A rental firm hires kitchen machines to kebab shops and festival caterers. It needs an automatic doner cutting robot with five gas burners: it roasts an upright meat cone as it turns and slices it without a skilled carver.

Hirers' crews change weekly. They knock the machine, start it dirty and lose tools. A jam or blow must bend nothing. If cutting fails, staff must be able to free the spit and carve by hand. The meat must go on roasting evenly as the cone shrinks, also where its side slopes. Slices must stay warm. Fat, steam, radiant heat and nightly washing, without pressure jets, are normal.

The blade must stop when its guard is off or the emergency stop is hit, and never restart by itself. A burner that goes out must shut off its gas. It takes bought cones with a 15 mm square core, and a G1/2 gas hose.

The maker is a metal shop for catering equipment, with no stamping presses or moulding machines.

| Target | Limit |
|---|---|
| Volume | 200 a year |
| Space, with every movement at its end | 1,100 wide, 1,600 deep, 1,500 mm high |
| Mass without meat | 240 kg |
| Load on the spit | 150 kg |
| Cone | to 550 mm across, 680 mm high, widening upward by up to 7° a side |
| Meat cut down to | 50 mm from the spit's axis |
| Slice | 1 to 8 mm, set without tools |
| Full-height cut and return | 12 s |
| Duty | 10 h a day, 300 days a year, 5 years |
| Soiled parts | off without tools |
| Electricity | 230 V, 650 W in running |
| Gas | natural, 21 mbar |
| Standards | EN 203-1, EN 1672-2 |

The designer's answer:

## What the cone asks for

The blade must travel 680 mm down and 225 mm inward, with room to stand clear while a cone is loaded. I give it 795 mm and 330 mm. Its edge then runs from 365 to 35 mm off the spit's axis.

Three loads size the machine:
- 150 kg, or 1,500 N, standing on the spit
- about 40 N of meat on the blade
- a collision, which is whatever the drives can push before something gives way

The third has no natural limit, so I set one.

## Where the knife comes from

| Choice | Taken | Rejected, and why |
|---|---|---|
| Lift | Column at the left, arm round to the front | Overhead ram: the cone's top is at 1,046 mm, and 720 mm of ram above it makes about 1,800 mm |
| Approach | The whole column slides under the base | Slide on the lifted arm: two rails, four blocks, screw and motor add 6.2 kg to the 17 kg lifted, beside fat and fire |
| Knife drive | Blade on the motor's own shaft | Belt: a second spindle and a belt housing to wash |
| Fire | Slides 223 mm by hand | Fixed: its gap to the meat grows from 134 to 359 mm as the cone shrinks |

Burners stand behind the cone and the knife works in front.

## A column that runs under the base

Two size 20 profile rails hang under an 11 mm aluminium bed. Column and arm weigh an estimated 74 kg, about 205 mm outside the rails' middle. That is 149 N m over a 130 mm rail spacing, or with the weight itself an average of about 0.75 kN on the two outer blocks, against a rating of 17.8 kN each.

The lift uses the same rails, blocks, bearings and motor size. Its screw has a lead of 10 mm, so 150 mm/s needs only 900 rpm. Lifting the arm's weight takes about 170 N, or 0.30 N m; cutting is done on the way down. The rated 400 N needs 0.71 N m from a 3 N m motor. A 10 mm lead runs back, so this motor has a 2 N m brake.

The approach's coupling slips at 0.25 N m and the lift's at 1.25. At 90% efficiency that is 280 N on the approach's 5 mm lead and 700 N on the lift. Column and arm take 74 N to reach 60 mm/s in 0.06 s and the meat about 40, which leaves 280 − 114 = 166 N for screw, seals and dirt. On the way down the arm's weight adds to the lift's push: in the 45 × 45 × 3 mm cross arm, 700 + 170 = 870 N at 550 mm gives 479 N m and about 72 MPa.

The arm passes the column's side on four flat spacers, in two 11 mm slits.

## A blade that follows the meat

The 140 mm blade leans 15°, so its top stands 36 mm farther from the meat than its bottom edge. At 0.42 N m it pulls with 6 N at the edge.

A hinged follower plate touches the meat just below the edge. A magnetic sensor reads its angle, and the approach corrects while the lift descends, so tapered cones need no setting. Turning one knob slides motor, blade and guard together past the follower, for slices of about 0.5 to 10 mm.

The arm's back face stands 13.5 mm nearer the spit than the follower's hinge line, which runs along the meat's surface. A 550 mm cone has curved away by 19 mm at the arm's end, 100 mm off centre, and a 7° slope takes back less than 4 mm over the arm's height, so the arm passes.

## A spit that drives, lets go and spins free

A worm reducer of 50:1 turns the spit and holds it without a brake. Bringing a 150 kg cone of 275 mm radius to 5 rpm in 0.5 s takes 6 N m; the drive is rated at 30.

The spit's foot is a steep cone that hangs on two 10 mm balls. The meat's weight seats them in cups, so with a full cone there is no backlash up to an estimated 11 N m. Turning a cap by 60° lets the balls out. The spit then sinks 0.5 mm onto a centre ball and spins for hand carving.

The tip runs in a bronze bush in a sleeve that lifts by hand. If the tip took the whole 280 N at which the approach slips, the 60 × 60 × 3 mm post would see 255 N m of bending, or about 21 MPa, at the rear beam.

## Fire that is moved by hand

Five 2.66 kW burners at a 168 mm pitch cover heights from 336 to 1,158 mm; the meat stands from 366 to 1,046 mm. Each has its own tap with flame failure.

The heater slides on PTFE pads inside a box rail and tilts back 15°. It weighs an estimated 27 kg, with its centre 120 mm ahead of the pins: 32 N m. A spring of 292 N at 110 mm balances that, so the clamp holds only what pushes on it. The burner panel is welded at the floor alone and can grow 3.5 mm toward the roof. How evenly all this roasts a shrinking, sloping cone must be tried on meat.

## What each piece is made of

With no stamping presses or moulds, and 200 machines a year, shapes come from flat blanks, straight bends and round stock.

| Family | Material | Process | What it asks |
|---|---|---|---|
| Skins, trays, brackets | 304 | Laser, brake, TIG | Inside radius mostly one thickness; open corners to weld |
| Frame, arm | 304 tube | Sawn, welded | Rivet nuts, as walls are too thin to tap |
| Spit cone, shaft, cap | 420 | Turned, induction hardened | Shaft journals and cone shank ground afterwards |
| Blade | 420 | Laser, hardened, ground | Flat faces |
| Beds, carriage plate | 6061-T6 | Laser, faced, drilled | 1 mm extra to mill off |
| Column's foot and spine | S235, zinc plated | Laser, sawn tube | Mostly kept behind covers |
| Knife case | 6061-T6 | Turned, anodised | Motor seat bored in one chucking |
| Heater pads | PTFE | Turned | Plain peg |

Motors, rails, screws, bearings, burners, taps, drivers and switches are bought.

## Leads, fat and water

A partition separates the electrics from the approach bay. Eight leads plug into it and roll through a drag chain of 55 mm radius to the column. Four continue to the head, with a plug at the carriage.

The guard switch and emergency stop open both channels of a safety relay. That closes the brake and brakes the knife, and only the reset button restores it. The tray lies on a hot plate with a 250 W element, a thermostat and a cut-out; whether that keeps slices warm has to be measured.

## Building and servicing it

Weld the frame and fit the spit drive, then hang the approach bed on shims. Fit the column, lid and electrics. Build the arm complete and screw it to the carriage. Heater, spit and trays come last.

The column's outer side comes off in halves past the arm. Eight screws free the heater's back for jets and taps.

## Check against the brief

| Target | Verdict |
|---|---|
| 200 a year | Not shown yet: no stamping or moulding tools, only jigs, but the shop's hours per machine have to be worked out |
| Space | Met as drawn, for 1,100 × 1,600 × 1,500 mm without the skid, whose width and reach must stay within that too: about 1,000 wide, 1,370 deep with the heater back and tipped and the tray drawn 200 mm out, 1,320 mm high with the arm up |
| Mass | To be weighed with its skid: 193 kg nominal leaves 240 − 193 = 47 kg for that and the other additions |
| 150 kg | To be tested: the drive's torque is ample, but the balls and their seats carry the load on small spots |
| Cone size and slope | Met: the edge stands 365 − 275 = 90 mm clear of a 550 mm cone and travels 795 mm for 680; follower and heater lean up to 15° for a slope of 7°. The 15 mm bar's play in a bought 15 mm core is still to be set |
| 50 mm from the axis | Missed at the foot: 35 mm above, but only 115 mm in the lowest 52 mm, where two switches keep the follower off the meat plate. The blade stops 7 mm above that plate. The rest is cut by hand. Will the buyer accept that, or try a smaller meat plate? |
| Slice | Met: about 0.5 to 10 mm for 1 to 8, set by a knob |
| 12 s | To be tested on meat: 2 × 680 mm at 150 mm/s take 9.1 s, which leaves 2.9 s for starting, stopping and backing off |
| Duty | To be tested, above all the seals. The lift screw has life to spare: (10.8/0.4)³ million turns × 10 mm = 197,000 km, against 8,100 if it never paused |
| Tool-free cleaning | Partly missed: guard, follower, deck, tray and strainer come off by hand. The blade needs a screwdriver and a 5 mm rod; the deflector and the tray's holder stay on. Blade and deflector need hand screws, the shaft a lock and the edge a cover. May the holder, with its mains leads, be washed in place? |
| Hand carving | Missed, as crews lose tools: turning the cap needs a key and a hook wrench. It must get a hand screw and a grip that turn with the spit and trap no finger: the top of the heater's rail lies only 6 mm under the screw's axis beside the spit, and less than 4 mm behind it |
| Bends nothing | Missed: the spit's drive has no slip coupling. It needs one after its reducer, whose place and slip torque, above the 6 N m that start a full cone, have to be worked out. The approach has its own setting: at the lift's 1.25 N m it would push 1,400 N through a hard cone at mid-height and put up to 330 N m into the spit's 15 mm bar, or about 590 MPa across its flats and 590 × √2 = 834 across its corners, and bend it. Two arm welds would see an estimated 220 to 260 MPa, also above annealed 304's yield of 205. At 0.25 N m its push gives the bar 834 × 0.25/1.25 = 167 MPa and the welds up to 260 × 0.25/1.25 = 52. What the column's momentum adds at 60 mm/s is to be tested. The arm's welds under the lift's 870 N, and a knock on arm or heater, have yet to be worked out |
| 650 W | 400 W for drives and controls plus 250 W for the tray; to be tested. Peaks reach 4.3 A |
| Gas, blade stop, standards | To be tested, as is how plastics and leads stand heat, fat and steam. The inlet has the G1/2 thread for the hose |

Other points stay open. The column's slits let splashes in, and need lips that close behind the arm's spacers. The pan under the approach stands 12 mm off the floor, so forks do not fit beneath it. It must stand on a 100 mm skid with fork pockets, 1,320 + 100 = 1,420 mm high in all, whose width and reach to the front need a tipping sum with a full cone. A loaded spit must be tipped out, which needs a lifting aid. A hoist rated for cone and spit must come with the machine.

None of what is still needed here is in the model that follows yet. Next:

1. Before release, draw and test hoist, skid, slit lips, blade and deflector fixings, edge cover, cap and the spit's coupling, test the approach's coupling on dirty rails, and do the tests and sums still open above and set the bar's play in the core.
2. Ask the buyer both questions; release waits for the answers.

design.py (build123d, millimetres) builds the pieces and their assembly, and ends with product, the parts list, where each made piece names the folder of its shop programs. Its other words: bodies: what moves as one, the first standing still; joins: how the copies of a body hold; joints: a tree, each at 0 in the pose drawn; stops: copies that meet at the end of a range; couples: gears, screws, belts and cables; springs: their two ends; cables: drawn only; order: each copy with the way it comes from, and how far; show: about six seconds of the product at work; beside: lies by the product; carries: the load of its use; yearly: how many are made in a year; spec: the ratings, loads, sizes and flows of such a product; drives: what moves each axis; tools: tool points with their payload; unit: two parts of one bought reducer or screw; tolerances: datums, sizes and fits that matter, by piece. Part 1 of 7:

FILE: design.py
"""Automatic gas doner cutting robot with five burners. x to the right, y to the rear, z up."""

import math
from functools import cache

from build123d import *


UP, DOWN, RIGHT, LEFT, BACK, FRONT = (0, 0, 1), (0, 0, -1), (1, 0, 0), (-1, 0, 0), (0, 1, 0), (0, -1, 0)
SIDES = (-1, 1)
CORNERS = [(-1, -1), (1, -1), (1, 1), (-1, 1)]
ON, UNDER = (Align.CENTER, Align.CENTER, Align.MIN), (Align.CENTER, Align.CENTER, Align.MAX)
PITCH = {3: 0.5, 4: 0.7, 5: 0.8, 6: 1, 8: 1.25, 10: 1.5, 12: 1.75}
CLEAR = {3: 3.4, 4: 4.5, 5: 5.5, 6: 6.6, 8: 9}
CLINCH_HOLE = 5.4  # M4 self-clinching nut
RIVET_NUT = {4: (6, 9, 4.5), 5: (7, 11, 5.5), 6: (9, 13, 6.5), 8: (11, 15, 8)}  # countersunk blind rivet nuts: hole, length as set, length of thread
PRESS, SEAT_FIT = 0.02, 0.01  # interference of dowels and roller bearings, and of ball bearings


def sin(angle):
    return math.sin(math.radians(angle))


def cos(angle):
    return math.cos(math.radians(angle))


def tan(angle):
    return math.tan(math.radians(angle))


def at(x, y, z, way=UP, across=None):
    """A place whose z points along way: for a screw, out of the work toward its head."""
    return Location(Plane((x, y, z), x_dir=across, z_dir=way))


def spot(place, x=0, y=0, z=0):
    return tuple((place * Pos(x, y, z)).position)


def seen_from(frame, places):
    return [frame.inverse() * place for place in places]


def ring_of(radius, angles, z=0):
    return [at(radius * cos(a), radius * sin(a), z) for a in angles]


# Base
SKIN = 1.5
BASE_X = 340  # half the width
BASE_Y, BACK_Y = 665, 725  # front and rear of the upstand
SKIRT_Z, UPSTAND_Z = 54, 320
SLOPE = 3  # the deck drains toward the tray
DECK_Z, DECK_Y, DECK_RIM, DECK_LIP = 230, 560, 20, 30
DECK = Pos(0, 0, DECK_Z) * Rot(SLOPE, 0, 0)
FRAME_X = BASE_X - SKIN
SEAL_T = 1.5  # the strips between lid and side panels, as squeezed
LID_X = FRAME_X - SEAL_T - SKIN  # inside the lid's rims
DECK_X, DECK_NOSE, DECK_SLOT, KERB_D = LID_X - 0.5, -14, 38, 5  # the deck draws out to the front
SQUARE, WIDE = (30, 30, 3), (60, 30, 4)  # frame tubes: width, height, wall
SILL_Z = 77  # underside of the frame
SILL_MID, SILL_TOP = SILL_Z + 15, SILL_Z + 30
SILL_X, UPRIGHT_X = FRAME_X - 30, FRAME_X - 15
FRONT_Y, UPRIGHT_Y, REAR_Y = SKIN + 15, BASE_Y - 15, BASE_Y + 30
MIDDLE_X = (-77, 92)
BEAM_Z = 288
TOP_RAIL_DROP = 2 * SKIN + 15
LEFT_SILL = at(-SILL_X, SKIN, SILL_MID, BACK, RIGHT)
RIGHT_SILL = at(SILL_X, SKIN, SILL_MID, BACK, RIGHT)
FRONT_SILL = at(30 - SILL_X, FRONT_Y, SILL_MID, RIGHT, BACK)
REAR_SILL = at(-FRAME_X, REAR_Y, SILL_MID, RIGHT, BACK)
BED_SILL, FLOOR_SILL = (at(x, FRONT_Y + 15, SILL_MID, BACK, RIGHT) for x in MIDDLE_X)
RAIL_SILL_X, RAIL_SILL_TUBE = -205, (30, 60, 3)  # over the inner approach rail
RAIL_SILL = at(RAIL_SILL_X, FRONT_Y + 15, SILL_Z + 30, BACK, RIGHT)
FRONT_UPRIGHTS = [Pos(s * UPRIGHT_X, FRONT_Y, SILL_TOP) for s in SIDES]
REAR_UPRIGHTS = [Pos(s * UPRIGHT_X, UPRIGHT_Y, SILL_TOP) for s in SIDES]
TOP_RAILS = [DECK * at(s * UPRIGHT_X, 4, -TOP_RAIL_DROP, BACK, RIGHT) for s in SIDES]
FRONT_RAIL_Y = (19, 180)  # the second carries the heater's rail
FRONT_RAILS = [DECK * at(-SILL_X, y, -TOP_RAIL_DROP, RIGHT, BACK) for y in FRONT_RAIL_Y]
PARTITION_X, PARTITION_T = MIDDLE_X[0] - 15, 1.2
CABLE_ENTRY = at(PARTITION_X, 440, 205, RIGHT, BACK)
CORNER_POST = Pos(UPRIGHT_X, REAR_Y, SILL_TOP)
REAR_BEAM = at(30 - SILL_X, REAR_Y, BEAM_Z, RIGHT, BACK)
OUTRIGGER_X, OUTRIGGER_Y, FOOT_BOSS_D = -360, 145, 25  # the front left foot stands beside the sill, on the side that the column loads
FEET = [Pos(OUTRIGGER_X, OUTRIGGER_Y), Pos(305, 35), Pos(305, 627), Pos(-305, REAR_Y)]
FOOT_H = 24
SIDE_SCREWS = [at(s * BASE_X, y, z, (s, 0, 0)) for s in SIDES for y, z in ((FRONT_Y, 155), (FRONT_Y, 185), (596, 244), (UPRIGHT_Y, 185), (UPRIGHT_Y, SILL_MID))]
LID_SCREWS = [at(s * 200, 0, SILL_MID, FRONT) for s in SIDES] + [at(s * 220, BASE_Y - SKIN, BEAM_Z, FRONT) for s in SIDES]
REAR_SCREWS = [at(x, BACK_Y + SKIN, z, BACK) for x in (-220, 280) for z in (SILL_MID, BEAM_Z)]
CATCH_Y, CATCH_Z, NOTCH_Y = 380, 232, 335
CATCH_SCREWS = [at(s * (BASE_X + SKIN), CATCH_Y, CATCH_Z, (s, 0, 0)) for s in SIDES]
PANEL_Y, PANEL_Z, PANEL_CORNER, PANEL_WINDOW = (24, 235), (112, 197), 10, ((38, 200), (130, 178))
GASKET_T, GASKET_GAP, LEGEND = 2, 1.6, (32, 58, 0.8)  # the panel's screws squeeze its gasket to the gap
PANEL_X = BASE_X + GASKET_GAP + SKIN
PANEL_SCREWS = [at(PANEL_X, y, z, RIGHT) for y, z in ((50, 120), (186, 120), (218, 157), (86, 185), (186, 185))]
STOP_BUTTON, MAIN_SWITCH, PRESSURE_POT, RESET_BUTTON = (at(PANEL_X, y, 156, RIGHT, BACK) for y in (62, 103, 138, 186))
TIE_SCREW = at(PANEL_X, 186, 139, RIGHT, BACK)
GLAND, PORT = (at(x, BACK_Y + SKIN, 150, BACK) for x in (170, 40))
HOOD_X, HOOD_Z, HOOD_OUT = (-75, 105), (165, 262), 25

# Top support
SUPPORT = (60, 60, 3)
SUPPORT_Z, KNEE_Z, SUPPORT_END = 1263, 895, -35
SPIT_Y = 100
KNEE_RUN = SUPPORT_Z - KNEE_Z  # the brace rises at 45 degrees
POST = Pos(-SILL_X, REAR_Y, SILL_TOP)
BRACE = at(-SILL_X, REAR_Y, KNEE_Z, (0, -1, 1), RIGHT)
TOP_RUN = at(-SILL_X, REAR_Y - KNEE_RUN, SUPPORT_Z, FRONT, RIGHT)
TOP_ARM = at(-SILL_X, SPIT_Y, SUPPORT_Z, RIGHT, BACK)
HOLDER_Z, HOLDER_T = SUPPORT_Z + 30, 6
HOLDER_SCREWS = [at(x, SPIT_Y, HOLDER_Z + HOLDER_T) for x in (-140, -100, -60)]
SLEEVE_D, SLEEVE_Z, SLEEVE_L, SLEEVE_LIFT = 42, 1204, 62, 27

# Tray
HOLDER_Y, HOLDER_FLOOR = -265, 62
TRAY_X, TRAY_Z, TRAY_Y, TRAY_RIM_Z, TRAY_RISE = 337, 148, (-255, -298), 211, 2.5
TRAY_RIM_X, TRAY_RIM_Y, TRAY_SKIRT = 362, (-314, 35), 14
TRAY_BAR_T, TRAY_BAR_Z, TRAY_BAR_HOLES = 4, 127, (-10, 10)
TRAY_BARS = [at(s * UPRIGHT_X, -SKIN - TRAY_BAR_T, TRAY_BAR_Z, FRONT, RIGHT) for s in SIDES]
TRAY_SCREWS = [bar * Pos(0, y) for bar in TRAY_BARS for y in TRAY_BAR_HOLES]
RUNNER_Y = (-215, -60)
RUNNERS = [Pos(s * FRAME_X, sum(RUNNER_Y) / 2, TRAY_Z) * Rot(0, 0, 90 - 90 * s) for s in SIDES]
STRAINER_Z, STRAINER_X = 180, 320
RING_T, HOT_SEAL = 1.5, (12, 1.5)  # the element's sealing rings, and the strip between hot plate and front wall as squeezed
ELEMENT, ELEMENT_LEGS, ELEMENT_D = at(0, -RING_T, 124, FRONT, RIGHT), 20, 8.5
HOT_X, HOT_Y, HOT_Z, HOT_T = 255, -210, TRAY_Z, 2  # the tray lies on a hot plate over the element
HOT_UPSTAND_Z, TRAY_REAR = 200, -HOT_SEAL[1] - HOT_T  # its upstand reaches under the drip edge, higher than the tray can fill
HOLDER_DRAINS = [at(s * x, -120, HOLDER_FLOOR + SKIN) for s in SIDES for x in (150, 305)]
HOT_SCREWS = [at(s * (HOT_X + 13), y, HOLDER_FLOOR + SKIN + HOT_T) for s in SIDES for y in (-170, -40)]
LEAD_BUSH, LEAD_PITCH = at(78, 0, 124, FRONT, RIGHT), 4

# Spit and its drive
SPIT = Pos(0, SPIT_Y, 0)
BRIDGE_Z, BRIDGE_T = 168, 6
NECK_D, NECK_Z, FLANGE_T = 55, 228, 10
SEAT_D, SEAT_Z, SEAT_CAP_T, SEAT_PLAY = 42, (232, 274), 5, 0.2
CONE_D, CONE_L, CONE_ANGLE, CONE_SHANK = 32, 21, 15, (25, 35)  # so steep that the cone lets go
CONE_SEAT_D = CONE_SHANK[0] + 3 * PRESS  # ground, for a reamed hub; so tight that it still drives when the burners have heated the hub
CONE_PLAY, FLUTES, BALL_TRAVEL, RELEASE = 0.5, 6, 3.5, 60  # the cap is turned by RELEASE to let the balls out
CONE_DROP = 0.5  # the spit hangs on the two drive balls, and sinks so far onto the centre ball when they are let out
BALL_D, BALL_R, BALL_Z, RACE_D, BALL_STOP_D = 10, 16, 266, 10.2, 9.4  # holes and flutes are hardened, and fit the drive balls as a bearing's race does
BALL_STOP = BALL_R - math.sqrt(BALL_D ** 2 - BALL_STOP_D ** 2) / 2
SEAT_FLOOR, DRAIN_D = SEAT_Z[1] - CONE_L, 4
CENTRE_D, CENTRE_Z, CUP_ANGLE = 8, SEAT_FLOOR - 1, 118  # the centre ball lies between two hardened cups, and bears on a ring in each
CUP_APEX = CENTRE_D / 2 / sin(CUP_ANGLE / 2)
DRAINS = [at(s * SEAT_D / 2, 0, SEAT_FLOOR + DRAIN_D / 2 - 0.3, (s, 0, 0)) for s in SIDES]
COLLAR_D, COLLAR_H = 60, 8
SLINGER_Z, O_RING_Z, O_RING_GROOVE = (245, 251), 248, (38.6, 2.7)
SEAT_CAP_Z = (SLINGER_Z[1] + 6, SEAT_Z[1] + SEAT_CAP_T)
SPIT_CIRCLIP_Z, SPIT_KEY_Z, SPIT_KEY_L = 168.8, 126, 50
SPIT_JOURNALS = [(25 + SEAT_FIT, SPIT_CIRCLIP_Z - 2.5, NECK_Z - 28), (25 + PRESS, NECK_Z - 27, NECK_Z - 11), (30, NECK_Z - 11, SEAT_Z[0])]  # ground after hardening, for the two bearings and the seal: diameter, from, to
PLATE_D, PLATE_Z, PLATE_T = 195, 362, 4
HUB_D, HUB_Z = 60, SEAT_CAP_Z[1] + 1
SPIT_BAR, SPIT_TOP, TIP_L = 15, 1176, 45  # 15 mm square, as bought cones have it
HOUSING_SCREWS = ring_of(37.5, (45, 135, 225, 315), BRIDGE_Z + FLANGE_T)
SEAT_SCREW, CAP_TOMMY = (at(HUB_D / 2 * cos(a), HUB_D / 2 * sin(a), BALL_Z + 4, (cos(a), sin(a), 0)) for a in (70, 230))
CAP_POCKETS, CAP_POCKET_D = ring_of(12, (-RELEASE, 180 - RELEASE), SEAT_Z[1]), 25
DRIVE_BALLS = [at(s * BALL_R, 0, BALL_Z, (s, 0, 0)) for s in (1, -1)]
FLUTE_CUP_D, FLUTE_CUP_ANGLE = 8, 120  # each flute ends in a cup that sits on its ball, so that the spit's weight takes up all play and wear
FLUTE_CUP_H = FLUTE_CUP_D / 2 / tan(FLUTE_CUP_ANGLE / 2)
FLUTE_PLACES = ring_of(BALL_R, range(0, 360, 360 // FLUTES), BALL_Z + BALL_D / 2 / sin(FLUTE_CUP_ANGLE / 2) - FLUTE_CUP_H)
REDUCER, WORM_X, REDUCER_FACE = SPIT * Pos(0, 0, 126.5), 40, 72
SPIT_MOTOR = REDUCER * at(WORM_X, REDUCER_FACE, 0, FRONT, RIGHT)

# Parts that approach and lift share
BED_T, SLIDE_T, FACED = 11, 14, 0.5  # beds and slides are milled from plate that is 2 FACED thicker: rails and blocks sit on faces that are flat within 0.03
SHIM_T = 0.5  # a peel shim at each screw levels the bed on the welded tubes
DATUM_D, DATUM_L, DATUM_OUT = 6, 12, 4  # one rail of each pair is pushed against three pins; the carriage sets the other rail, and the nut the screw's blocks
RAIL_H, RAIL_PITCH, BLOCK_H = 17.5, 60, 30  # size 20 profile rail
AXIS_H = 30  # ball screw above its bed
DRIVE_L, TAIL_T, NUT_PLATE_T = 76, 16, 12
MOTOR_L, MOTOR_HOLES, MOTOR_PILOT = 112, 47.14, 38.1  # NEMA 23
MOTOR_SCREWS = [at(i * MOTOR_HOLES / 2, j * MOTOR_HOLES / 2, -5, DOWN) for i, j in CORNERS]
DRIVE_WINDOW = (26, -21, -70)  # width and ends
DRIVE_SCREWS = [at(s * 23, -AXIS_H - BED_T, z, FRONT) for s in SIDES for z in (-14, -50)]
TAIL_SCREWS = [at(s * 21, -AXIS_H - BED_T, 4, FRONT) for s in SIDES]
RETAINER_SCREWS = [at(i * 15, j * 15, 3) for i, j in CORNERS]
NUT_SCREWS = ring_of(19, (45, 135, 225, 315), NUT_PLATE_T + 10)
BLOCK_SCREWS = [at(i * 18, j * 16, BLOCK_H + SLIDE_T) for i, j in CORNERS]
SWITCH_OFF, SWITCH_L, SWITCH_GAP = 22, 40, 2
ZONE, ZONE_SWITCH_L = (250, -320), 50  # with the approach beyond the first and the lift under the second, the follower would soon meet the meat plate
BUFFER_L, BUFFER_D, POST_D = 40, 26, 20


def rail_screws(length):
    count = int((length - 14) // RAIL_PITCH) + 1
    return [at((k - (count - 1) / 2) * RAIL_PITCH, 0, 9) for k in range(count)]


# Approach: the column's foot runs under the base
APPROACH = 330
APPROACH_BED_Z = SILL_Z - SHIM_T - BED_T
APPROACH_AXIS_Z = APPROACH_BED_Z + BED_T + AXIS_H
APPROACH_RAIL_L, APPROACH_RAIL_X, APPROACH_SCREW_L, APPROACH_LEAD = 580, (-315, -185), 415, 5
FOOT_X, FOOT_Y, FOOT_STEP = (-533.5, -100), (85, 325), (-370, 312)  # under the base it is shorter, and stays 25 and more from the ends of the pan
FOOT_Z, FOOT_NOTCH = APPROACH_BED_Z - BLOCK_H - SLIDE_T, 26
APPROACH_RAILS = [at(x, 370, APPROACH_BED_Z, DOWN, BACK) for x in APPROACH_RAIL_X]
APPROACH_BLOCKS = [at(x, y, APPROACH_BED_Z, DOWN, BACK) for x in APPROACH_RAIL_X for y in (125, 285)]
APPROACH_DATUMS = [at(APPROACH_RAIL_X[1] + 10 + DATUM_D / 2, y, APPROACH_BED_Z, DOWN) for y in (130, 370, 610)]
APPROACH_DRIVE = at(-130, 465, APPROACH_AXIS_Z, FRONT, RIGHT)
APPROACH_NUT = APPROACH_DRIVE * Pos(0, 0, APPROACH_DRIVE.position.Y - FOOT_Y[0])
APPROACH_TAIL = APPROACH_DRIVE * Pos(0, 0, APPROACH_SCREW_L)
APPROACH_SWITCH = APPROACH_NUT * Pos(SWITCH_OFF, SWITCH_OFF, NUT_PLATE_T + SWITCH_GAP)
APPROACH_LINK_SCREWS = [at(s * 17, FOOT_Z + SLIDE_T / 2 - APPROACH_AXIS_Z, NUT_PLATE_T) for s in SIDES]
APPROACH_BUFFERS = [at(x, y, APPROACH_BED_Z, DOWN) for x, y in ((-225, FOOT_Y[0] - BUFFER_D / 2), (-130, FOOT_STEP[1] + APPROACH + BUFFER_D / 2))]
APPROACH_ZONE = at(-250, FOOT_STEP[1] + ZONE[0], FOOT_Z + SLIDE_T + SWITCH_GAP)
PAN_X, PAN_Y, PAN_Z, PAN_T, PAN_TAB = (-338, -93), (56, 672), 12, 1, (-270, -210)
PAN_SCREWS = [at(x, y, APPROACH_BED_Z - PAN_T, DOWN) for x, y in (*[(PAN_X[1] + 11, y) for y in (130, 390, 590)], (sum(PAN_TAB) / 2, PAN_Y[0] - 11), (sum(PAN_TAB) / 2, PAN_Y[1] + 11))]
APPROACH_BED_SCREWS = [at(x, y, APPROACH_BED_Z, DOWN) for x, ys in ((-292, (76, 205, 355, 490, 625)), (RAIL_SILL_X, (76, 205, 355, 490, 625)), (MIDDLE_X[0], (85, 355, 625)))
                       for y in ys]

# Column and lift
COLUMN_X, COLUMN_Y, COLUMN_Z = (-535, -375), (80, 330), (50, 1195)
CAP_H, BAND_Z = 21, (18, 49)
LIFT = (-365, 430)
SPINE_TUBE, SPINE_X, SPINE_Y = (60, 100, 4), -420.5, 250
SPINE_Z = (FOOT_Z + SLIDE_T + 12, COLUMN_Z[1] - SKIN - 8)
SPINE = Pos(SPINE_X, SPINE_Y, SPINE_Z[0])
LIFT_BED_X = SPINE_X - 30 - SHIM_T - BED_T
LIFT_RAIL_L, LIFT_RAIL_Y, LIFT_SCREW_L, LIFT_LEAD = 975, (192, 292), 880, 10
CARRIAGE_Y, CARRIAGE_Z = (155, 316), (525, 695)
CARRIAGE_X, SLOT_Y = LIFT_BED_X - BLOCK_H - SLIDE_T, sum(LIFT_RAIL_Y) / 2
LIFT_RAILS = [at(LIFT_BED_X, y, 642.5, LEFT, UP) for y in LIFT_RAIL_Y]
LIFT_BLOCKS = [at(LIFT_BED_X, y, z, LEFT, UP) for y in LIFT_RAIL_Y for z in (565, 655)]
LIFT_DATUMS = [at(LIFT_BED_X, LIFT_RAIL_Y[0] - 10 - DATUM_D / 2, z, LEFT) for z in (220, 640, 1060)]
LIFT_DRIVE = at(LIFT_BED_X - AXIS_H, 122, 280, UP, BACK)
LIFT_NUT = LIFT_DRIVE * Pos(0, 0, CARRIAGE_Z[1] - LIFT_DRIVE.position.Z)
LIFT_TAIL = LIFT_DRIVE * Pos(0, 0, LIFT_SCREW_L)
LIFT_SWITCH = LIFT_NUT * Pos(SWITCH_OFF, SWITCH_OFF, NUT_PLATE_T + LIFT[1] + SWITCH_GAP)
LIFT_ZONE = at(CARRIAGE_X + SLIDE_T + SWITCH_GAP, CARRIAGE_Y[0] + 6, CARRIAGE_Z[0] + ZONE[1], RIGHT)
LIFT_LINK_SCREWS = [at(x, SLIDE_T / 2, NUT_PLATE_T) for x in (70, 98)]
LIFT_BUFFERS = [at(LIFT_BED_X, SLOT_Y, z, LEFT) for z in (CARRIAGE_Z[0] + LIFT[0] - BUFFER_D / 2, CARRIAGE_Z[1] + LIFT[1] + BUFFER_D / 2)]
LIFT_BED_SCREWS = [at(LIFT_BED_X, SLOT_Y + s * 20, z, LEFT) for s in SIDES for z in (110, 440, 780, 1100)]
FLANGE_SCREWS = [at(x, y, FOOT_Z, DOWN) for x in (-515, -395) for y in (102, 312)]
FLANGE_DOWELS = [at(x, y, FOOT_Z + SLIDE_T) for x, y in ((-515, 205), (-395, 135))]
SHELL_SCREWS = [at(LIFT_BED_X + BED_T / 2, COLUMN_Y[1], z, BACK) for z in (150, 620, 1090)]
SEAM_Z = 620  # the outer side comes off in halves, past the arm
SLIT_OFF, SLIT_W, SLOT_L = 22, 11, 1060  # a cover strip leaves two slits of the slot, too narrow for a finger; their ends stay 30 and more from the arm's spacers
SLOT_COVER_SCREWS = [at(COLUMN_X[0], SLOT_Y, SEAM_Z + s * (SLOT_L / 2 + 17), LEFT) for s in SIDES]
COLUMN_SIDE_SCREWS = [at(COLUMN_X[0], y, SEAM_Z + s * z, LEFT) for s in SIDES for z in (25, 270, 515) for y in (COLUMN_Y[0] + 13, COLUMN_Y[1] - 13)]
COLUMN_CAP_SCREWS = [at(x, y, COLUMN_Z[1]) for x, y in ((-445, 110), (-400, 110), (-505, 312), (-400, 312))]
BAND_SCREWS = [at(COLUMN_X[0], y, SPINE_Z[0] - 6, LEFT) for y in (135, 275)]
LOOP_Z = 770  # the head cables pass a notch in the lift bed's rear edge here

# The leads to the column roll in a drag chain and have a plug in the partition; those to the head hang in a loop between two clips
CHAIN_SIZE, CHAIN_ROOM, CHAIN_R, CHAIN_X, CHAIN_END_L, CHAIN_SOLE = (40, 20), (30, 14), 55, -246, 20, 1.5
CHAIN_BEND = at(CHAIN_X, 153, FOOT_Z + SLIDE_T + CHAIN_SOLE + CHAIN_SIZE[1] / 2 + CHAIN_R)
CHAIN_RUN, CABLE_POST_T = APPROACH / 2 + 5, 10
CHAIN_ENDS = [CHAIN_BEND * Pos(0, CHAIN_RUN, CHAIN_R), CHAIN_BEND * Pos(0, 0, -CHAIN_R)]  # fixed and moving
CHAIN_INSERTS = [[at(s * 18.5, CHAIN_END_L / 2, -CHAIN_SIZE[1] / 2 - sole, DOWN) for s in SIDES] for sole in (0, CHAIN_SOLE)]
CHAIN_SCREWS = [[end * p * Pos(0, 0, t) for p in inserts] for end, inserts, t in zip(CHAIN_ENDS, CHAIN_INSERTS, (CABLE_POST_T, SLIDE_T))]
COLUMN_SOCKET = at(PARTITION_X - PARTITION_T, 520, 165, LEFT, FRONT)
BUNDLE_D, CLIP_T = 12, 1.5
CABLE_CLIPS = [at(-508, COLUMN_Y[1] - SKIN, LOOP_Z - 40, FRONT, RIGHT), at(CARRIAGE_X, 205, 565, LEFT, BACK)]
CLIP_SCREWS = [CABLE_CLIPS[0] * at(0, 0, -SKIN, DOWN), CABLE_CLIPS[1] * Pos(0, 0, CLIP_T)]
DUCT_X, DUCT_Y, DUCT_H = (-370, -290), (178, 212), 10  # holds the cables down where they pass under the outer rail
DUCT_SCREWS = [at(x, DUCT_Y[1] + 11, FOOT_Z + SLIDE_T + 1) for x in (DUCT_X[0] + 10, DUCT_X[1] - 10)]
DRIVES, NUTS, TAILS = [APPROACH_DRIVE, LIFT_DRIVE], [APPROACH_NUT, LIFT_NUT], [APPROACH_TAIL, LIFT_TAIL]
MOTORS = [drive * Pos(0, 0, -DRIVE_L) for drive in DRIVES] + [SPIT_MOTOR]

# Arm
ARM, BEAM = (45, 45, 3), (45, 45, 2)  # boom and cross arm, and the two beams of the head
ARM_Y, ARM_Z, ARM_X = -277.5, 745.5, (-598, -108)  # its end clears a cone of 620 with a taper of 8 degrees
ARM_LOW, ARM_TOP, ARM_FRONT, ARM_BACK = ARM_Z - 22.5, ARM_Z + 22.5, ARM_Y - 22.5, ARM_Y + 22.5
SPACER_L, SPACER_W, SPACER_H, MOUNT_T = 32, 8, 35, 12  # the spacers carry the arm through the slits
MOUNT_X = CARRIAGE_X - SPACER_L - MOUNT_T
SPACERS = [at(CARRIAGE_X, SLOT_Y + s * SLIT_OFF, sum(CARRIAGE_Z) / 2 + k * 51, LEFT, UP) for s, k in CORNERS]
SPACER_SCREWS = [at(s * 9, 0, SPACER_L + MOUNT_T) for s in SIDES]
MOUNT_SCREWS = [spacer * screw for spacer in SPACERS for screw in SPACER_SCREWS]
ARM_SOCKET = at(MOUNT_X, SLOT_Y + SLIT_OFF, 606, LEFT, FRONT)  # its leads pass the rear slit between the spacers
ARM_SOCKET_SCREWS = [at(i * 12, j * 12, 3) for i, j in CORNERS]
BOX_X, BOX_Y, BOX_Z, BOX_FLARE = (-615, -541), (165, 300), (527, 690), 27
BOX_SCREWS = [at(-588, BOX_Y[0], 582, FRONT, RIGHT), at(-588, BOX_Y[1], 582, BACK, RIGHT)]
BOOM_RISE, BOOM_L = 15, 480
BOOM = at(MOUNT_X - 22.5, ARM_BACK, ARM_Z - 1, (0, cos(BOOM_RISE), -sin(BOOM_RISE)), RIGHT)
BOOM_CAP_T, GUSSET_T, GUSSET_LAP, GUSSET_L = 4, 4, 34, 80  # a cap keeps the boom's root square, and two gussets carry it across the mount
GUSSETS = [BOOM * at(0, s * (ARM[1] + GUSSET_T) / 2 - GUSSET_T / 2, BOOM_L, BACK, RIGHT) for s in SIDES]
CROSS_ARM = at(ARM_X[0], ARM_Y, ARM_Z, RIGHT, BACK)
ELBOW_X, ELBOW_Y, ELBOW_Z, ELBOW_COVER_X = (-600, -424), -215, 691, -472
KNEE_T, KNEE_L = 6, 110  # two plates stiffen the corner inside the elbow
KNEES = [Pos(MOUNT_X, ARM_BACK, z) for z in (ARM_LOW + 4, ARM_Z + 2)]
ELBOW_SCREWS = [at(x, ARM_Y - 12, ARM_TOP + SKIN) for x in (-540, -445)]
DRAIN_SCREW = at(-500, ARM_FRONT + 12, ELBOW_Z, DOWN)
REMOTE, REMOTE_SIZE = at(-496, ARM_FRONT - SKIN, 688, FRONT, RIGHT), (36, 85, 14)
REMOTE_KEYS = [REMOTE * Pos(s * 7, y, REMOTE_SIZE[2] + 1) for s in SIDES for y in (43, 51, 59)]
BEAM_Y, BEAM_END, CABLE_X = ARM_Y - 45, -220, -145
PEDESTAL_X, PEDESTAL_T = 51, 3
LEFT_BEAM = at(BEAM_END, BEAM_Y, ARM_Z, RIGHT, BACK)
RIGHT_BEAM = at(PEDESTAL_X, BEAM_Y, ARM_Z, RIGHT, BACK)
CHEEK_X, CHEEK_BACK = (99, 105), -259  # clear of the largest cone
HEAD_FAN, HEAD_FAN_T = at(-PEDESTAL_X, BEAM_Y - 5, ARM_Z - 5, LEFT, BACK), 7
HEAD_FAN_SCREW_L, HEAD_FAN_WASHER = 10, (6, 0.5)  # the washer keeps a screw's tip off the head plate's edge
HEAD_FAN_SCREWS = [HEAD_FAN * at(s * 12, -12, HEAD_FAN_T) for s in SIDES]
HEAD_BUSH, BEAM_GROMMET = HEAD_FAN * Pos(-3, -20.5), at(-72, BEAM_Y, ARM_TOP)

# Knife head: z runs back from the blade's face, y up along it
BLADE_D, BLADE_T, TILT = 140, 2, 15
EDGE_Y, EDGE_Z = -265, 738
HEAD = Pos(0, EDGE_Y, EDGE_Z) * Rot(90 + TILT, 0, 0) * Pos(0, BLADE_D / 2, 0)
SLICE, THICKNESS = 3.5, (-3, 6.5)  # as set, and the travel from there: slices of 0.5 to 10
HEAD_PLATE_Z, HEAD_BORE = (43, 46), 76  # closes the motor's room at the cover's front end
GUIDE_Z, GUIDE_D, BUSH_D, WIPER_D, WIPER_T = (28, 73), 79, 70, 73, 5  # the tube in which the knife unit slides
BLADE_BORE, BORE_BREAK, CARRIER_D, CARRIER_Z, CARRIER_HUB = 12, 0.3, 52, 6.5, (15, 30)
BLADE_PINS = ring_of(14, (0,), CARRIER_Z) + ring_of(17, (200,), CARRIER_Z)  # unevenly placed, so that the blade goes on one way only
LOCK_HOLES, LOCK_D = ring_of(21, (90, 270), CARRIER_Z), 5.2  # a 5 mm rod through blade and carrier into the guard plate holds the shaft for the blade's screw
GUARD_X, GUARD_TOP, GUARD_FLAT, GUARD_Z = 79, 76, 30, (-8, 26)
GUARD_PLATE_Z, GUARD_PLATE_LOW, GUARD_PLATE_GAP = (9, 12), -42, 3  # it lies deep in the guard, close behind the blade
GUARD_BLOCK, GUARD_LUG_T = (12, 14, 12), 2
DEFLECTOR_X, DEFLECTOR_TIP, DEFLECTOR_END = 45, (-55, BLADE_T + 0.6), 38
SENSOR_L, SENSOR_LUG_T = 36, 5  # the guard's switch, in the guard plate
GUARD_SWITCH = Pos(-64, 5, GUARD_PLATE_Z[0])
SENSOR_LUG = GUARD_SWITCH * Pos(0, 0, -0.5 - SENSOR_LUG_T)
COVER_X, COVER_Y, COVER_CHAMFER, COVER_Z = PEDESTAL_X + SKIN, (-11, 55), 18, 182
THRUST_Z, THRUST_TOP = (142, 152), 14
THRUST_T = THRUST_Z[1] - THRUST_Z[0]
KNIFE_MOTOR_D, KNIFE_MOTOR_Z, KNIFE_PILOT, KNIFE_SHAFT_Z, KNIFE_FLAT = 57, (33, 113), 25, 13, 3.5  # a size 57 brushless motor with an 8 mm shaft
KNIFE_SCREWS = [at(*spot(p), DOWN) for p in ring_of(22.5, (45, 135, 225, 315), GUARD_PLATE_Z[0])]  # through guard plate and case into the motor's face
CASE_D, CASE_Z, CAP_D, CAP_Z = 65, (GUARD_PLATE_Z[1], 80), 52, (KNIFE_MOTOR_Z[1], 136)
BUSH_PRESS, BUSH_BORE = 0.12, CASE_D + 0.2  # the bush as sold: its bore closes by its interference as it is pressed in
KNIFE_SHAFT = Rot(0, 0, 160)  # its x points to the flat
CASE_PLUG = KNIFE_SHAFT * at(CASE_D / 2, 0, 22.5, RIGHT)  # the key reaches the carrier's set screw here
CARRIER_SCREW = CASE_PLUG * Pos(0, 0, (CARRIER_HUB[0] - CASE_D) / 2)
KNIFE_CAP_SCREWS = ring_of(20, (45, 225), CAP_Z[1] - 5)
GUIDE_RODS = [at(s * 19, 0, THRUST_Z[1]) for s in SIDES]
KNOB, KNOB_Z = Pos(0, 5), COVER_Z + 2
END_STOP, END_STOP_L = at(0, -8, THRUST_Z[1] + THICKNESS[1]), 35  # its head meets the thrust plate at the thickest slice
THUMB_SCREWS = [at(0, GUARD_TOP, GUARD_PLATE_Z[1] + GUARD_BLOCK[1] / 2, BACK, RIGHT), at(67, 8, GUARD_Z[1])]
GUARD_BLOCKS = [screw * Pos(0, 0, -t) for screw, t in zip(THUMB_SCREWS, (SKIN, GUARD_LUG_T))]
COVER_SCREWS = [at(s * COVER_X, 5, 125, (s, 0, 0)) for s in SIDES]
KNIFE_SOCKET, LEAD_Y = at(-37, 3, THRUST_Z[0] - 9, BACK, UP), 19

# Follower
LEAN, SWING = 15, 35
PIVOT_Y = EDGE_Y - SLICE
FOLLOWER = Pos(0, PIVOT_Y, EDGE_Z) * Rot(LEAN, 0, 0)
FOLLOWER_X, FOLLOWER_T, EAR_T, STOP_R = 89, 3, 4, 19
READER = at(ARM_X[1] + 8, PIVOT_Y, EDGE_Z, RIGHT, (0, cos(LEAN), sin(LEAN)))
READER_SCREW = at(ARM_X[1] + 4, PIVOT_Y, ARM_LOW, DOWN)
EAR_SEAT = -FOLLOWER_X - EAR_T - READER.position.X  # along the reader's shaft
READER_BEARINGS, READER_NOSE, RAMP = (-11, -6), 3.5, 30
STOP_PIN = READER * at(STOP_R * sin(SWING / 2), STOP_R * cos(SWING / 2), -8)
FOLLOWER_TOP, HEEL, CURL, TONGUE = -7, -29, 13.5, (30, 21)  # its face, and how far its curl and the curl's tongue reach back
EAR_FOOT = [(-13, -32.5), (3, -32.5)]
FOLLOWER_PEG = at(-80, 0, -12, FRONT)  # the return spring lies behind the left beam
SPRING_SEAT = at(-80, ARM_FRONT + 4, spot(FOLLOWER * FOLLOWER_PEG, z=FOLLOWER_T)[2], BACK, RIGHT)
RETURN_SPRING_L = 26.7
PULL, PULL_TRAVEL, BARREL_L = at(CHEEK_X[1], PIVOT_Y, EDGE_Z, RIGHT), 11, 35
PULL_SPRING_L, KNOB_GAP = BARREL_L - 4, 1  # the knob stays off the barrel, so that the spring bears on the follower
KNOB_THREAD = 12  # the knob is drawn tight on the pin's end

# Heater rail and carriage, in the deck's slope
SLIDE_X, SLIDE_Z, SLIDE_L, SLIDE_WALL = 63, (7, 29), 659, 2
SHOULDER_X, SHOULDER_Z = 45, 23  # the rail's top falls off to both sides
HEATER_SLIDE = (-130, 93)
SADDLE_Y, SADDLE_Z = (280, 572), (14.5, 26.5)  # the saddle runs inside the rail, as wide as its top
SADDLE_POST_X, SADDLE_POST_Y = 35, (557, 567)
PAD_D, PAD_PLAY, PAD_PEG = 50, 0.3, 8
PADS = [at(s * (SLIDE_X - SLIDE_WALL - PAD_PLAY - PAD_D / 2), y, SADDLE_Z[0]) for s in SIDES for y in (SADDLE_Y[0] + 40, SADDLE_Y[1] - 27)]
DRAGS, DRAG_L = [at(s * 12, SADDLE_Y[0] + 12, SADDLE_Z[1]) for s in SIDES], 16  # two spring plungers bear under the rail's top
RAIL_FEET = [DECK * Pos(s * 28, FRONT_RAIL_Y[1], -SKIN) for s in SIDES]  # on the lid, through the deck's slot
NOSE_FEET = [DECK * at(s * 53, 14, SLIDE_Z[0], DOWN) for s in SIDES]
RAIL_HOLE = 76
RAIL_PLATE_T = 6
RAIL_BOLTS = [at(s * 92, BASE_Y - SKIN - RAIL_PLATE_T, BEAM_Z, FRONT) for s in SIDES]
CROSS_BEAM_Z = 78
TILT_Y, TILT_Z, HEATER_TILT, CLAMP_R, CLAMP_LEAN = 577, 372, 15, 66, 8
END_PLATE_Y, END_PLATE_Z, END_PLATE_T, LUG_T = (549, 597), (322, 455), 10, 8

# Heater
HEATER_X, HEATER_Y, HEATER_Z = (-226, 272), (355, 547), (310, 1185)
HEATER_PLATE_T, PANEL_FACE_Y, PANEL_T = 2, 416, 4
CHEEK_Z = (HEATER_Z[0] + HEATER_PLATE_T, HEATER_Z[1] - HEATER_PLATE_T)
CHEEK_ROOT, CHEEK_NOSE, RETURN_W = (113, 414.9), (170, HEATER_Y[0]), 22
KNOB_FACE = (Vector(-HEATER_X[0], 410), Vector(HEATER_X[1], 485))
ALONG_FACE = (KNOB_FACE[1] - KNOB_FACE[0]).normalized()
OUT_OF_FACE = Vector(ALONG_FACE.Y, -ALONG_FACE.X)
FACE_MID = (KNOB_FACE[0] + KNOB_FACE[1]) / 2 - OUT_OF_FACE * SKIN
WINDOW, BURNER_PITCH, BURNER_MID = (184, 150), 168, 747
BURNERS = [at(0, PANEL_FACE_Y + PANEL_T, BURNER_MID + k * BURNER_PITCH, BACK, RIGHT) for k in range(-2, 3)]
BURNER_SCREWS = [at(s * 106, s * 60, 1.5) for s in SIDES]
VENTURI_Z, JET_X = 54, 85
JETS = [burner * at(JET_X, 0, VENTURI_Z, RIGHT) for burner in BURNERS]
PROBES = [burner * at(104, 0, 7.5, RIGHT) for burner in BURNERS]
TAP_PITCH, TAP_MID = 101, 801
TAPS = [at(FACE_MID.X, FACE_MID.Y, TAP_MID + k * TAP_PITCH, OUT_OF_FACE, -ALONG_FACE) for k in range(-2, 3)]
TAP_SCREWS = [at(0, s * 15, SKIN) for s in SIDES]
TAP_PIPE_Z, TAP_IN, TAP_OUT, TAP_L = -17, 21, 25, 58
KNOB_D, KNOB_LIFT = 57, 7.5  # it is pushed in by 6 to light the burner
MANIFOLD_D, MANIFOLD_WALL, MANIFOLD_R, MANIFOLD_Z, INLET_Y = 21.3, 2.6, 45, (500, 1035), 560  # half-inch pipe
PIPE_IN = 6  # each pipe goes so far into its fitting, past the olive
SOCKET_D, SOCKET_PLUG, SOCKET_OUT = 10, 4, 16  # a stub's nut backs right off the tap before it meets the manifold
SOCKET_L = SOCKET_PLUG + SOCKET_OUT + PIPE_IN
MANIFOLD_X, MANIFOLD_Y, _ = spot(TAPS[0], -TAP_IN - SOCKET_OUT - MANIFOLD_D / 2, 0, TAP_PIPE_Z)
BRACKET_T, BRACKET_H, BRACKET_Z = 3, 40, (566, 952)  # the manifold's two brackets
BRACKET_SCREWS = [at(HEATER_X[1] - 13, HEATER_Y[1] + BRACKET_T, s * 11, BACK) for s in SIDES]
NIPPLE_L, NIPPLE_COLLAR, NIPPLE_FLATS = 32, (5, 15), 22
PANEL_GROWTH, TONGUE_X, TONGUE_W = 3.5, 60, 20  # the burner panel grows by 2.7 at 200 C
PIPE_D, PIPE_WALL, PIPE_R, PIPE_LEG = 6, 1, 15, 42
HANDLE, HANDLE_HOLES = at(FACE_MID.X, FACE_MID.Y, 394, OUT_OF_FACE, UP) * Pos(0, 0, SKIN), 110
HANDLE_SCREWS = [HANDLE * at(s * HANDLE_HOLES / 2, 0, -SKIN, DOWN) for s in SIDES]
BACK_T, BACK_LOW = 1.2, 356  # the back ends above the carriage, so that it comes off the heater where it stands
BACK_SCREWS = [at(x, HEATER_Y[1] + BACK_T, z, BACK) for x in (HEATER_X[0] + 13, HEATER_X[1] - 13) for z in (610, 880, 1150)]
BACK_SCREWS += [at(s * 150, HEATER_Y[1] + BACK_T, BACK_LOW + 8, BACK) for s in SIDES]
LUG_X = (HEATER_X[0] + SKIN + LUG_T, HEATER_X[1] - SKIN - LUG_T)  # inner faces
TILT_PINS = [at(LUG_X[0], TILT_Y, TILT_Z, RIGHT), at(LUG_X[1], TILT_Y, TILT_Z, LEFT)]
END_PLATE_X = (LUG_X[0] - LUG_T - 2, LUG_X[1] + LUG_T + 2)  # inner faces
TILT_CLAMP = at(LUG_X[1] - 2, TILT_Y + CLAMP_R * sin(CLAMP_LEAN), TILT_Z + CLAMP_R * cos(CLAMP_LEAN), LEFT, BACK)  # behind the heater, on the handle's side
# A spring over the left tilt pin carries the heater's weight, whose moment falls from 32 N m upright to 6 at full tilt
BALANCE, BALANCE_D, BALANCE_WIRE, BALANCE_L, SEAT_T = at(HEATER_X[0] - 22, END_PLATE_Y[0] + 8, TILT_Z + 110, BACK, RIGHT), 40, 4, 45, 8
BALANCE_PEGS = [BALANCE, BALANCE * at(0, 0, BALANCE_L, DOWN)]
CROSS_BEAM = DECK * at(END_PLATE_X[0], SADDLE_POST_Y[1] + 15, CROSS_BEAM_Z, RIGHT, BACK)
WING_X, WING_Y, WING_T, WING_OPEN, WING_NOTCH_Z, WING_SWING = 104, 405, 1.2, 32.5, 410, (-1, 58)
WING_PIVOTS = [Pos(s * WING_X, WING_Y, 0) for s in SIDES]

# Electrics on the floor of the base
FLOOR_T = 4
FLOOR_Z = SILL_Z - FLOOR_T
FLOOR_SCREWS = [at(x, y, FLOOR_Z, DOWN) for x, y in ((0, FRONT_Y), (MIDDLE_X[1], 130), (MIDDLE_X[1], 560), (SILL_X, 130), (SILL_X, 560), (0, REAR_Y))]
BOARD_SIZE, BOARD_HOLES, STANDOFF_L = (140, 100, 1.6), (130, 90), 12
BOARD = Pos(192, 100, FLOOR_Z + STANDOFF_L)
BOARD_SCREWS = [at(i * BOARD_HOLES[0] / 2, j * BOARD_HOLES[1] / 2, BOARD_SIZE[2]) for i, j in CORNERS]
BOARD_PLUGS = {"spit": (-46, 42), "approach": (-23, 42), "lift": (0, 42), "knife": (23, 42), "supply": (46, 42),
               "approach home": (-52, -42), "lift home": (-36, -42), "follower": (-20, -42), "head fan": (-5, -42), "base fan": (9, -42), "brake": (23, -42), "service": (44, -42),
               "stop": (62, -20), "contactor": (62, 0), "pressure": (62, 22), "ready": (-62, -14)}
STEP_DRIVERS = [Pos(x, 260, SILL_Z) for x in (130, 172, 214)]
KNIFE_DRIVER = Pos(255, 260, SILL_Z)
FAN, FAN_HOLES = Pos(152, 385, SILL_Z), 71.5
FAN_SCREWS = [FAN * at(i * FAN_HOLES / 2, j * FAN_HOLES / 2, 25) for i, j in CORNERS]
FILTER = FAN * Pos(0, 0, -FLOOR_T)
FILTER_SIZE = (150, 115, 30)
FILTER_SCREWS = [FILTER * at(s * 85, 0, -1, DOWN) for s in SIDES]
CONTACTOR, MAINS_FILTER, TERMINALS = Pos(258, 450, SILL_Z), Pos(240, 560, SILL_Z), Pos(165, 625, SILL_Z) * Rot(0, 0, 90)
LOGIC_SUPPLY, DRIVE_SUPPLY, POWER_RELAY, SAFETY_RELAY = Pos(155, 505, SILL_Z), Pos(7, 500, SILL_Z), Pos(217, 385, SILL_Z), Pos(255, 358, SILL_Z)
DEVICE_FEET = [(place, 54) for place in STEP_DRIVERS] + [(KNIFE_DRIVER, 46), (CONTACTOR, 40), (MAINS_FILTER, 38), (TERMINALS, 45), (POWER_RELAY, 35), (SAFETY_RELAY, 35)]
DEVICE_SCREWS = [place * at(0, s * reach, 2) for place, reach in DEVICE_FEET for s in SIDES]
LOGIC_SUPPLY_SCREWS = [at(0, s * 27.5, -FLOOR_T, DOWN) for s in SIDES]
DRIVE_SUPPLY_SCREWS = [at(i * 25, j * 75, -FLOOR_T, DOWN) for i, j in CORNERS]
SUPPLY_SCREWS = [LOGIC_SUPPLY * p for p in LOGIC_SUPPLY_SCREWS] + [DRIVE_SUPPLY * p for p in DRIVE_SUPPLY_SCREWS]
EARTH_TAGS = [at(250, 635, SILL_Z, UP, LEFT), SPIT * at(62, 45, BRIDGE_Z, UP, BACK), DECK * at(130, 60, -2 * SKIN, DOWN, BACK), at(PANEL_X - SKIN, 172, 171, LEFT, FRONT)]  # floor, frame, lid, control panel
EARTH_STUDS = [tag * Pos(0, 0, -t) for tag, t in zip(EARTH_TAGS, (FLOOR_T, BRIDGE_T, SKIN, SKIN))]
THERMOSTAT, CUT_OUT = (at(x, -95, HOT_Z - HOT_T, DOWN, RIGHT) for x in (55, 100))  # under the hot plate, beside the element
THERMOSTAT_EARS = [at(s * 12, 0, 0.7) for s in SIDES]
THERMOSTAT_STUDS = [place * ear * Pos(0, 0, -0.7 - HOT_T) for place in (THERMOSTAT, CUT_OUT) for ear in THERMOSTAT_EARS]
AERIAL = at(150, 175, FLOOR_Z, DOWN)  # under the floor, as the steel base would screen it

PLUG = at(20, 790, 18.5, LEFT)


# Features
def block(xs, ys, zs, mode=Mode.ADD):
    with Locations((sum(xs) / 2, sum(ys) / 2, sum(zs) / 2)):
        Box(abs(xs[1] - xs[0]), abs(ys[1] - ys[0]), abs(zs[1] - zs[0]), mode=mode)


def disc(d, z0, z1, mode=Mode.ADD, place=Location()):
    with Locations(place * Pos(0, 0, (z0 + z1) / 2)):
        Cylinder(d / 2, abs(z1 - z0), mode=mode)


def hexagon(across_flats, z0, z1, mode=Mode.ADD):
    with BuildSketch(Plane.XY.offset(z0)) as section:
        RegularPolygon(across_flats / 2, 6, major_radius=False)
    extrude(section.sketch, z1 - z0, mode=mode)


def turned(*profile, mode=Mode.ADD):
    """A revolve about z, from (diameter, z) points."""
    with BuildSketch(Plane.XZ) as half:
        with BuildLine():
            Polyline([(d / 2, z) for d, z in profile], close=True)
        make_face()
    revolve(half.sketch, Axis.Z, mode=mode)


def plate(plane, outline, thickness, corner=0, mode=Mode.ADD):
    with BuildSketch(plane) as shape:
        with BuildLine():
            Polyline(outline, close=True)
        make_face()
        if corner:
            fillet(shape.vertices(), corner)
    extrude(shape.sketch, thickness, dir=plane.z_dir, mode=mode)


def oblong(xs, ys):
    return [(xs[0], ys[0]), (xs[1], ys[0]), (xs[1], ys[1]), (xs[0], ys[1])]


def holes(places, d, depth, start=0):
    """Holes down each place's z, from start to start + depth under it."""
    with Locations(*[place * Pos(0, 0, -start) for place in places]):
        Cylinder(d / 2, depth, align=UNDER, mode=Mode.SUBTRACT)


def blind_tapped(places, d, depth, start=0, pitch=None):
    pitch = pitch or PITCH[d]
    holes(places, d, depth, start)
    holes(places, d - pitch, depth + 3 * pitch, start)


def countersunk(places, d, depth):
    """For ISO 10642 heads."""
    holes(places, CLEAR[d], depth)
    with Locations(*places):
        Cone(CLEAR[d] / 2, 1.12 * d, 1.12 * d - CLEAR[d] / 2, align=UNDER, mode=Mode.SUBTRACT)


def slots(places, length, width, depth):
    with BuildSketch() as slot:
        SlotOverall(length, width)
    extrude([place * slot.face() for place in places], -depth, mode=Mode.SUBTRACT)


def flats(d, across, z0, z1):
    """A hole with two flats, which drives."""
    with BuildSketch(Plane.XY.offset(z0)) as hole:
        Circle(d / 2)
        Rectangle(d, across, mode=Mode.INTERSECT)
    extrude(hole.sketch, z1 - z0, mode=Mode.SUBTRACT)


def tube(size, length, start=(0, 0), end=(0, 0)):
    """Hollow section along z; start and end are the saw's mitre and bevel."""
    w, h, wall = size
    with BuildSketch(Plane.XY.offset(-max(w, h))) as section:
        RectangleRounded(w, h, wall + 1)
        RectangleRounded(w - 2 * wall, h - 2 * wall, 1, mode=Mode.SUBTRACT)
    extrude(section.sketch, length + 2 * max(w, h))
    for z, (mitre, bevel), keep in ((0, start, Keep.TOP), (length, end, Keep.BOTTOM)):
        split(bisect_by=Plane((0, 0, z), z_dir=(-tan(mitre), -tan(bevel), 1)), keep=keep)


def on_walls(frame, places, size, both=False):
    """Where screws meet the walls of the tube that stands at frame."""
    w, h, _ = size
    found = []
    for screw in seen_from(frame, places):
        p, way = Vector(*[round(c, 6) for c in screw.position]), Plane(screw).z_dir
        for s in (1, -1) if both else (1,):
            if abs(way.X) > 0.9 and abs(p.Y) < h / 2 and 0 <= p.X * way.X - w / 2 <= BED_T + SHIM_T:
                found.append(at(s * way.X * w / 2, p.Y, p.Z, way * s))
            if abs(way.Y) > 0.9 and abs(p.X) < w / 2 and 0 <= p.Y * way.Y - h / 2 <= BED_T + SHIM_T and s > 0:
                found.append(at(p.X, way.Y * h / 2, p.Z, way))
    return found


def rivet_holes(frame, screws, size, d, both=False):
    """A tube's wall is too thin to tap, so each of its screws has a rivet nut."""
    places, hole = on_walls(frame, screws, size, both), RIVET_NUT[d][0]
    holes(places, hole, size[2] + 0.5)
    with Locations(*places):
        Cone(hole / 2, hole / 2 + 1, 1, align=UNDER, mode=Mode.SUBTRACT)


def bent_tube(path, d, wall, radius):
    with BuildLine() as centre:
        FilletPolyline(path, radius=radius)
    with BuildSketch(Plane(path[0], z_dir=Vector(path[1]) - Vector(path[0]))) as section:
        Circle(d / 2)
        if wall:
            Circle(d / 2 - wall, mode=Mode.SUBTRACT)
    sweep(section.sketch, centre.wire())


def rim(panel):
    return list(zip(panel, panel[1:] + panel[:1]))


def common_edge(one, other):
    """The numbers of two panels' edges that lie on each other, and whether they run the same way."""
    for i, (a, b) in enumerate(rim(one)):
        way = (b - a).normalized()
        for k, (c, d) in enumerate(rim(other)):
            low, high = sorted(((c - a).dot(way), (d - a).dot(way)))
            if max((c - a).cross(way).length, (d - a).cross(way).length) < 1e-4 and min(high, (b - a).length) - max(low, 0) > 1:
                return i, k, (d - c).dot(way) > 0
    return None


def fold(t, *panels, radius=None, gap=0.15):
    """Sheet metal, dimensioned to its sharp corners. The first panel is the base flange, and the metal lies on the side from which it runs
    anticlockwise. Each further panel is a flange bent from the first one that it meets; where it meets others, a seam is left to weld."""
    radius = radius or t
    panels = [[Vector(p) for p in panel] for panel in panels]
    normals, setbacks, bends = [], [[0] * len(panel) for panel in panels], []
    for k, panel in enumerate(panels):
        met = [j for j in range(k) if common_edge(panels[j], panel)]
        if met and common_edge(panels[met[0]], panel)[2]:
            panel.reverse()
        normals.append(sum((a.cross(b) for a, b in rim(panel)), Vector()).normalized())
        for j in met:
            i, m, _ = common_edge(panels[j], panel)
            a, b = rim(panels[j])[i]
            angle = math.degrees(math.atan2(normals[k].cross(normals[j]).dot((b - a).normalized()), normals[j].dot(normals[k])))
            reach = (t if angle > 0 else 0) + (radius if j == met[0] else 0)
            setbacks[j][i] = setbacks[k][m] = reach * tan(abs(angle) / 2) + (0 if j == met[0] else gap)
            if j == met[0]:
                bends.append((j, i, k, m, angle))
    trimmed, solids = [], []
    for panel, normal, back in zip(panels, normals, setbacks):
        inward = [normal.cross((b - a).normalized()) for a, b in rim(panel)]
        corners = []
        for i, p in enumerate(panel):
            u, v = inward[i - 1], inward[i]
            c = u.dot(v)
            corners.append(p + (u * (back[i - 1] - c * back[i]) + v * (back[i] - c * back[i - 1])) / (1 - c * c))
        trimmed.append(corners)
        solids.append(Solid.extrude(Face(Wire.make_polygon(corners)), normal * t))
    for j, i, k, m, angle in bends:
        (a, b), (d, c) = rim(trimmed[j])[i], rim(trimmed[k])[m]
        way, up = (b - a).normalized(), normals[j]
        a, b = a + way * max((c - a).dot(way), 0), b + way * min((d - b).dot(way), 0)
        hinge = Axis(a + up * (radius + t), -way) if angle > 0 else Axis(a - up * radius, way)
        solids.append(Solid.revolve(Face(Wire.make_polygon([a, b, b + up * t, a + up * t])), abs(angle), hinge))
    add(solids[0].fuse(*solids[1:], tol=1e-5))


def strip(plane, line, length, t, radius=None):
    """Sheet metal of one profile, drawn along the plane's normal; the metal lies left of the line."""
    fold(t, *[[plane.from_local_coords(p) for p in ((*a, 0), (*a, length), (*b, length), (*b, 0))] for a, b in zip(line, line[1:])], radius=radius)


def across_x(x):
    """The plane with y and z as its axes."""
    return Plane.YZ.offset(x)


def across_y(y):
    """The plane with x and z as its axes; it faces the front."""
    return Plane.XZ.offset(-y)


def deck_z(y, above=0):
    return DECK_Z + y * tan(SLOPE) + above / cos(SLOPE)


# Standard parts
@cache
def make_cap_screw(d, length):  # ISO 4762
    head, key = {3: (5.5, 2.5), 4: (7, 3), 5: (8.5, 4), 6: (10, 5), 8: (13, 6)}[d]
    with BuildPart() as screw:
        disc(d, -length, 0)
        disc(head, 0, d)
        hexagon(key, 0.45 * d, d, Mode.SUBTRACT)
    return screw.part


def make_washer_screw(d, length, washer, t):  # ISO 10644: a cap screw with its captive washer
    with BuildPart() as screw:
        disc(washer, 0, t)
        with Locations((0, 0, t)):
            add(make_cap_screw(d, length))
    return screw.part


@cache
def make_button_screw(d, length):  # ISO 7380
    with BuildPart() as screw:
        head = min(1.9 * d, 10.5)
        turned((0, -length), (d, -length), (d, 0), (head, 0), (head, 0.1 * d), (1.5 * d, 0.35 * d), (0.9 * d, 0.55 * d), (0, 0.55 * d))
        hexagon({3: 2, 4: 2.5, 5: 3, 6: 4}[d], 0.2 * d, d, Mode.SUBTRACT)
    return screw.part


@cache
def make_flat_screw(d, length):  # ISO 10642
    with BuildPart() as screw:
        turned((0, -length), (d, -length), (d, -0.62 * d), (2.24 * d, 0), (0, 0))
        hexagon({4: 2.5, 5: 3, 6: 4}[d], -0.44 * d, 0, Mode.SUBTRACT)
    return screw.part


@cache
def make_set_screw(d, length):  # ISO 4026
    with BuildPart() as screw:
        disc(d, -length, 0)
        hexagon(d / 2, -d / 2, 0, Mode.SUBTRACT)
    return screw.part
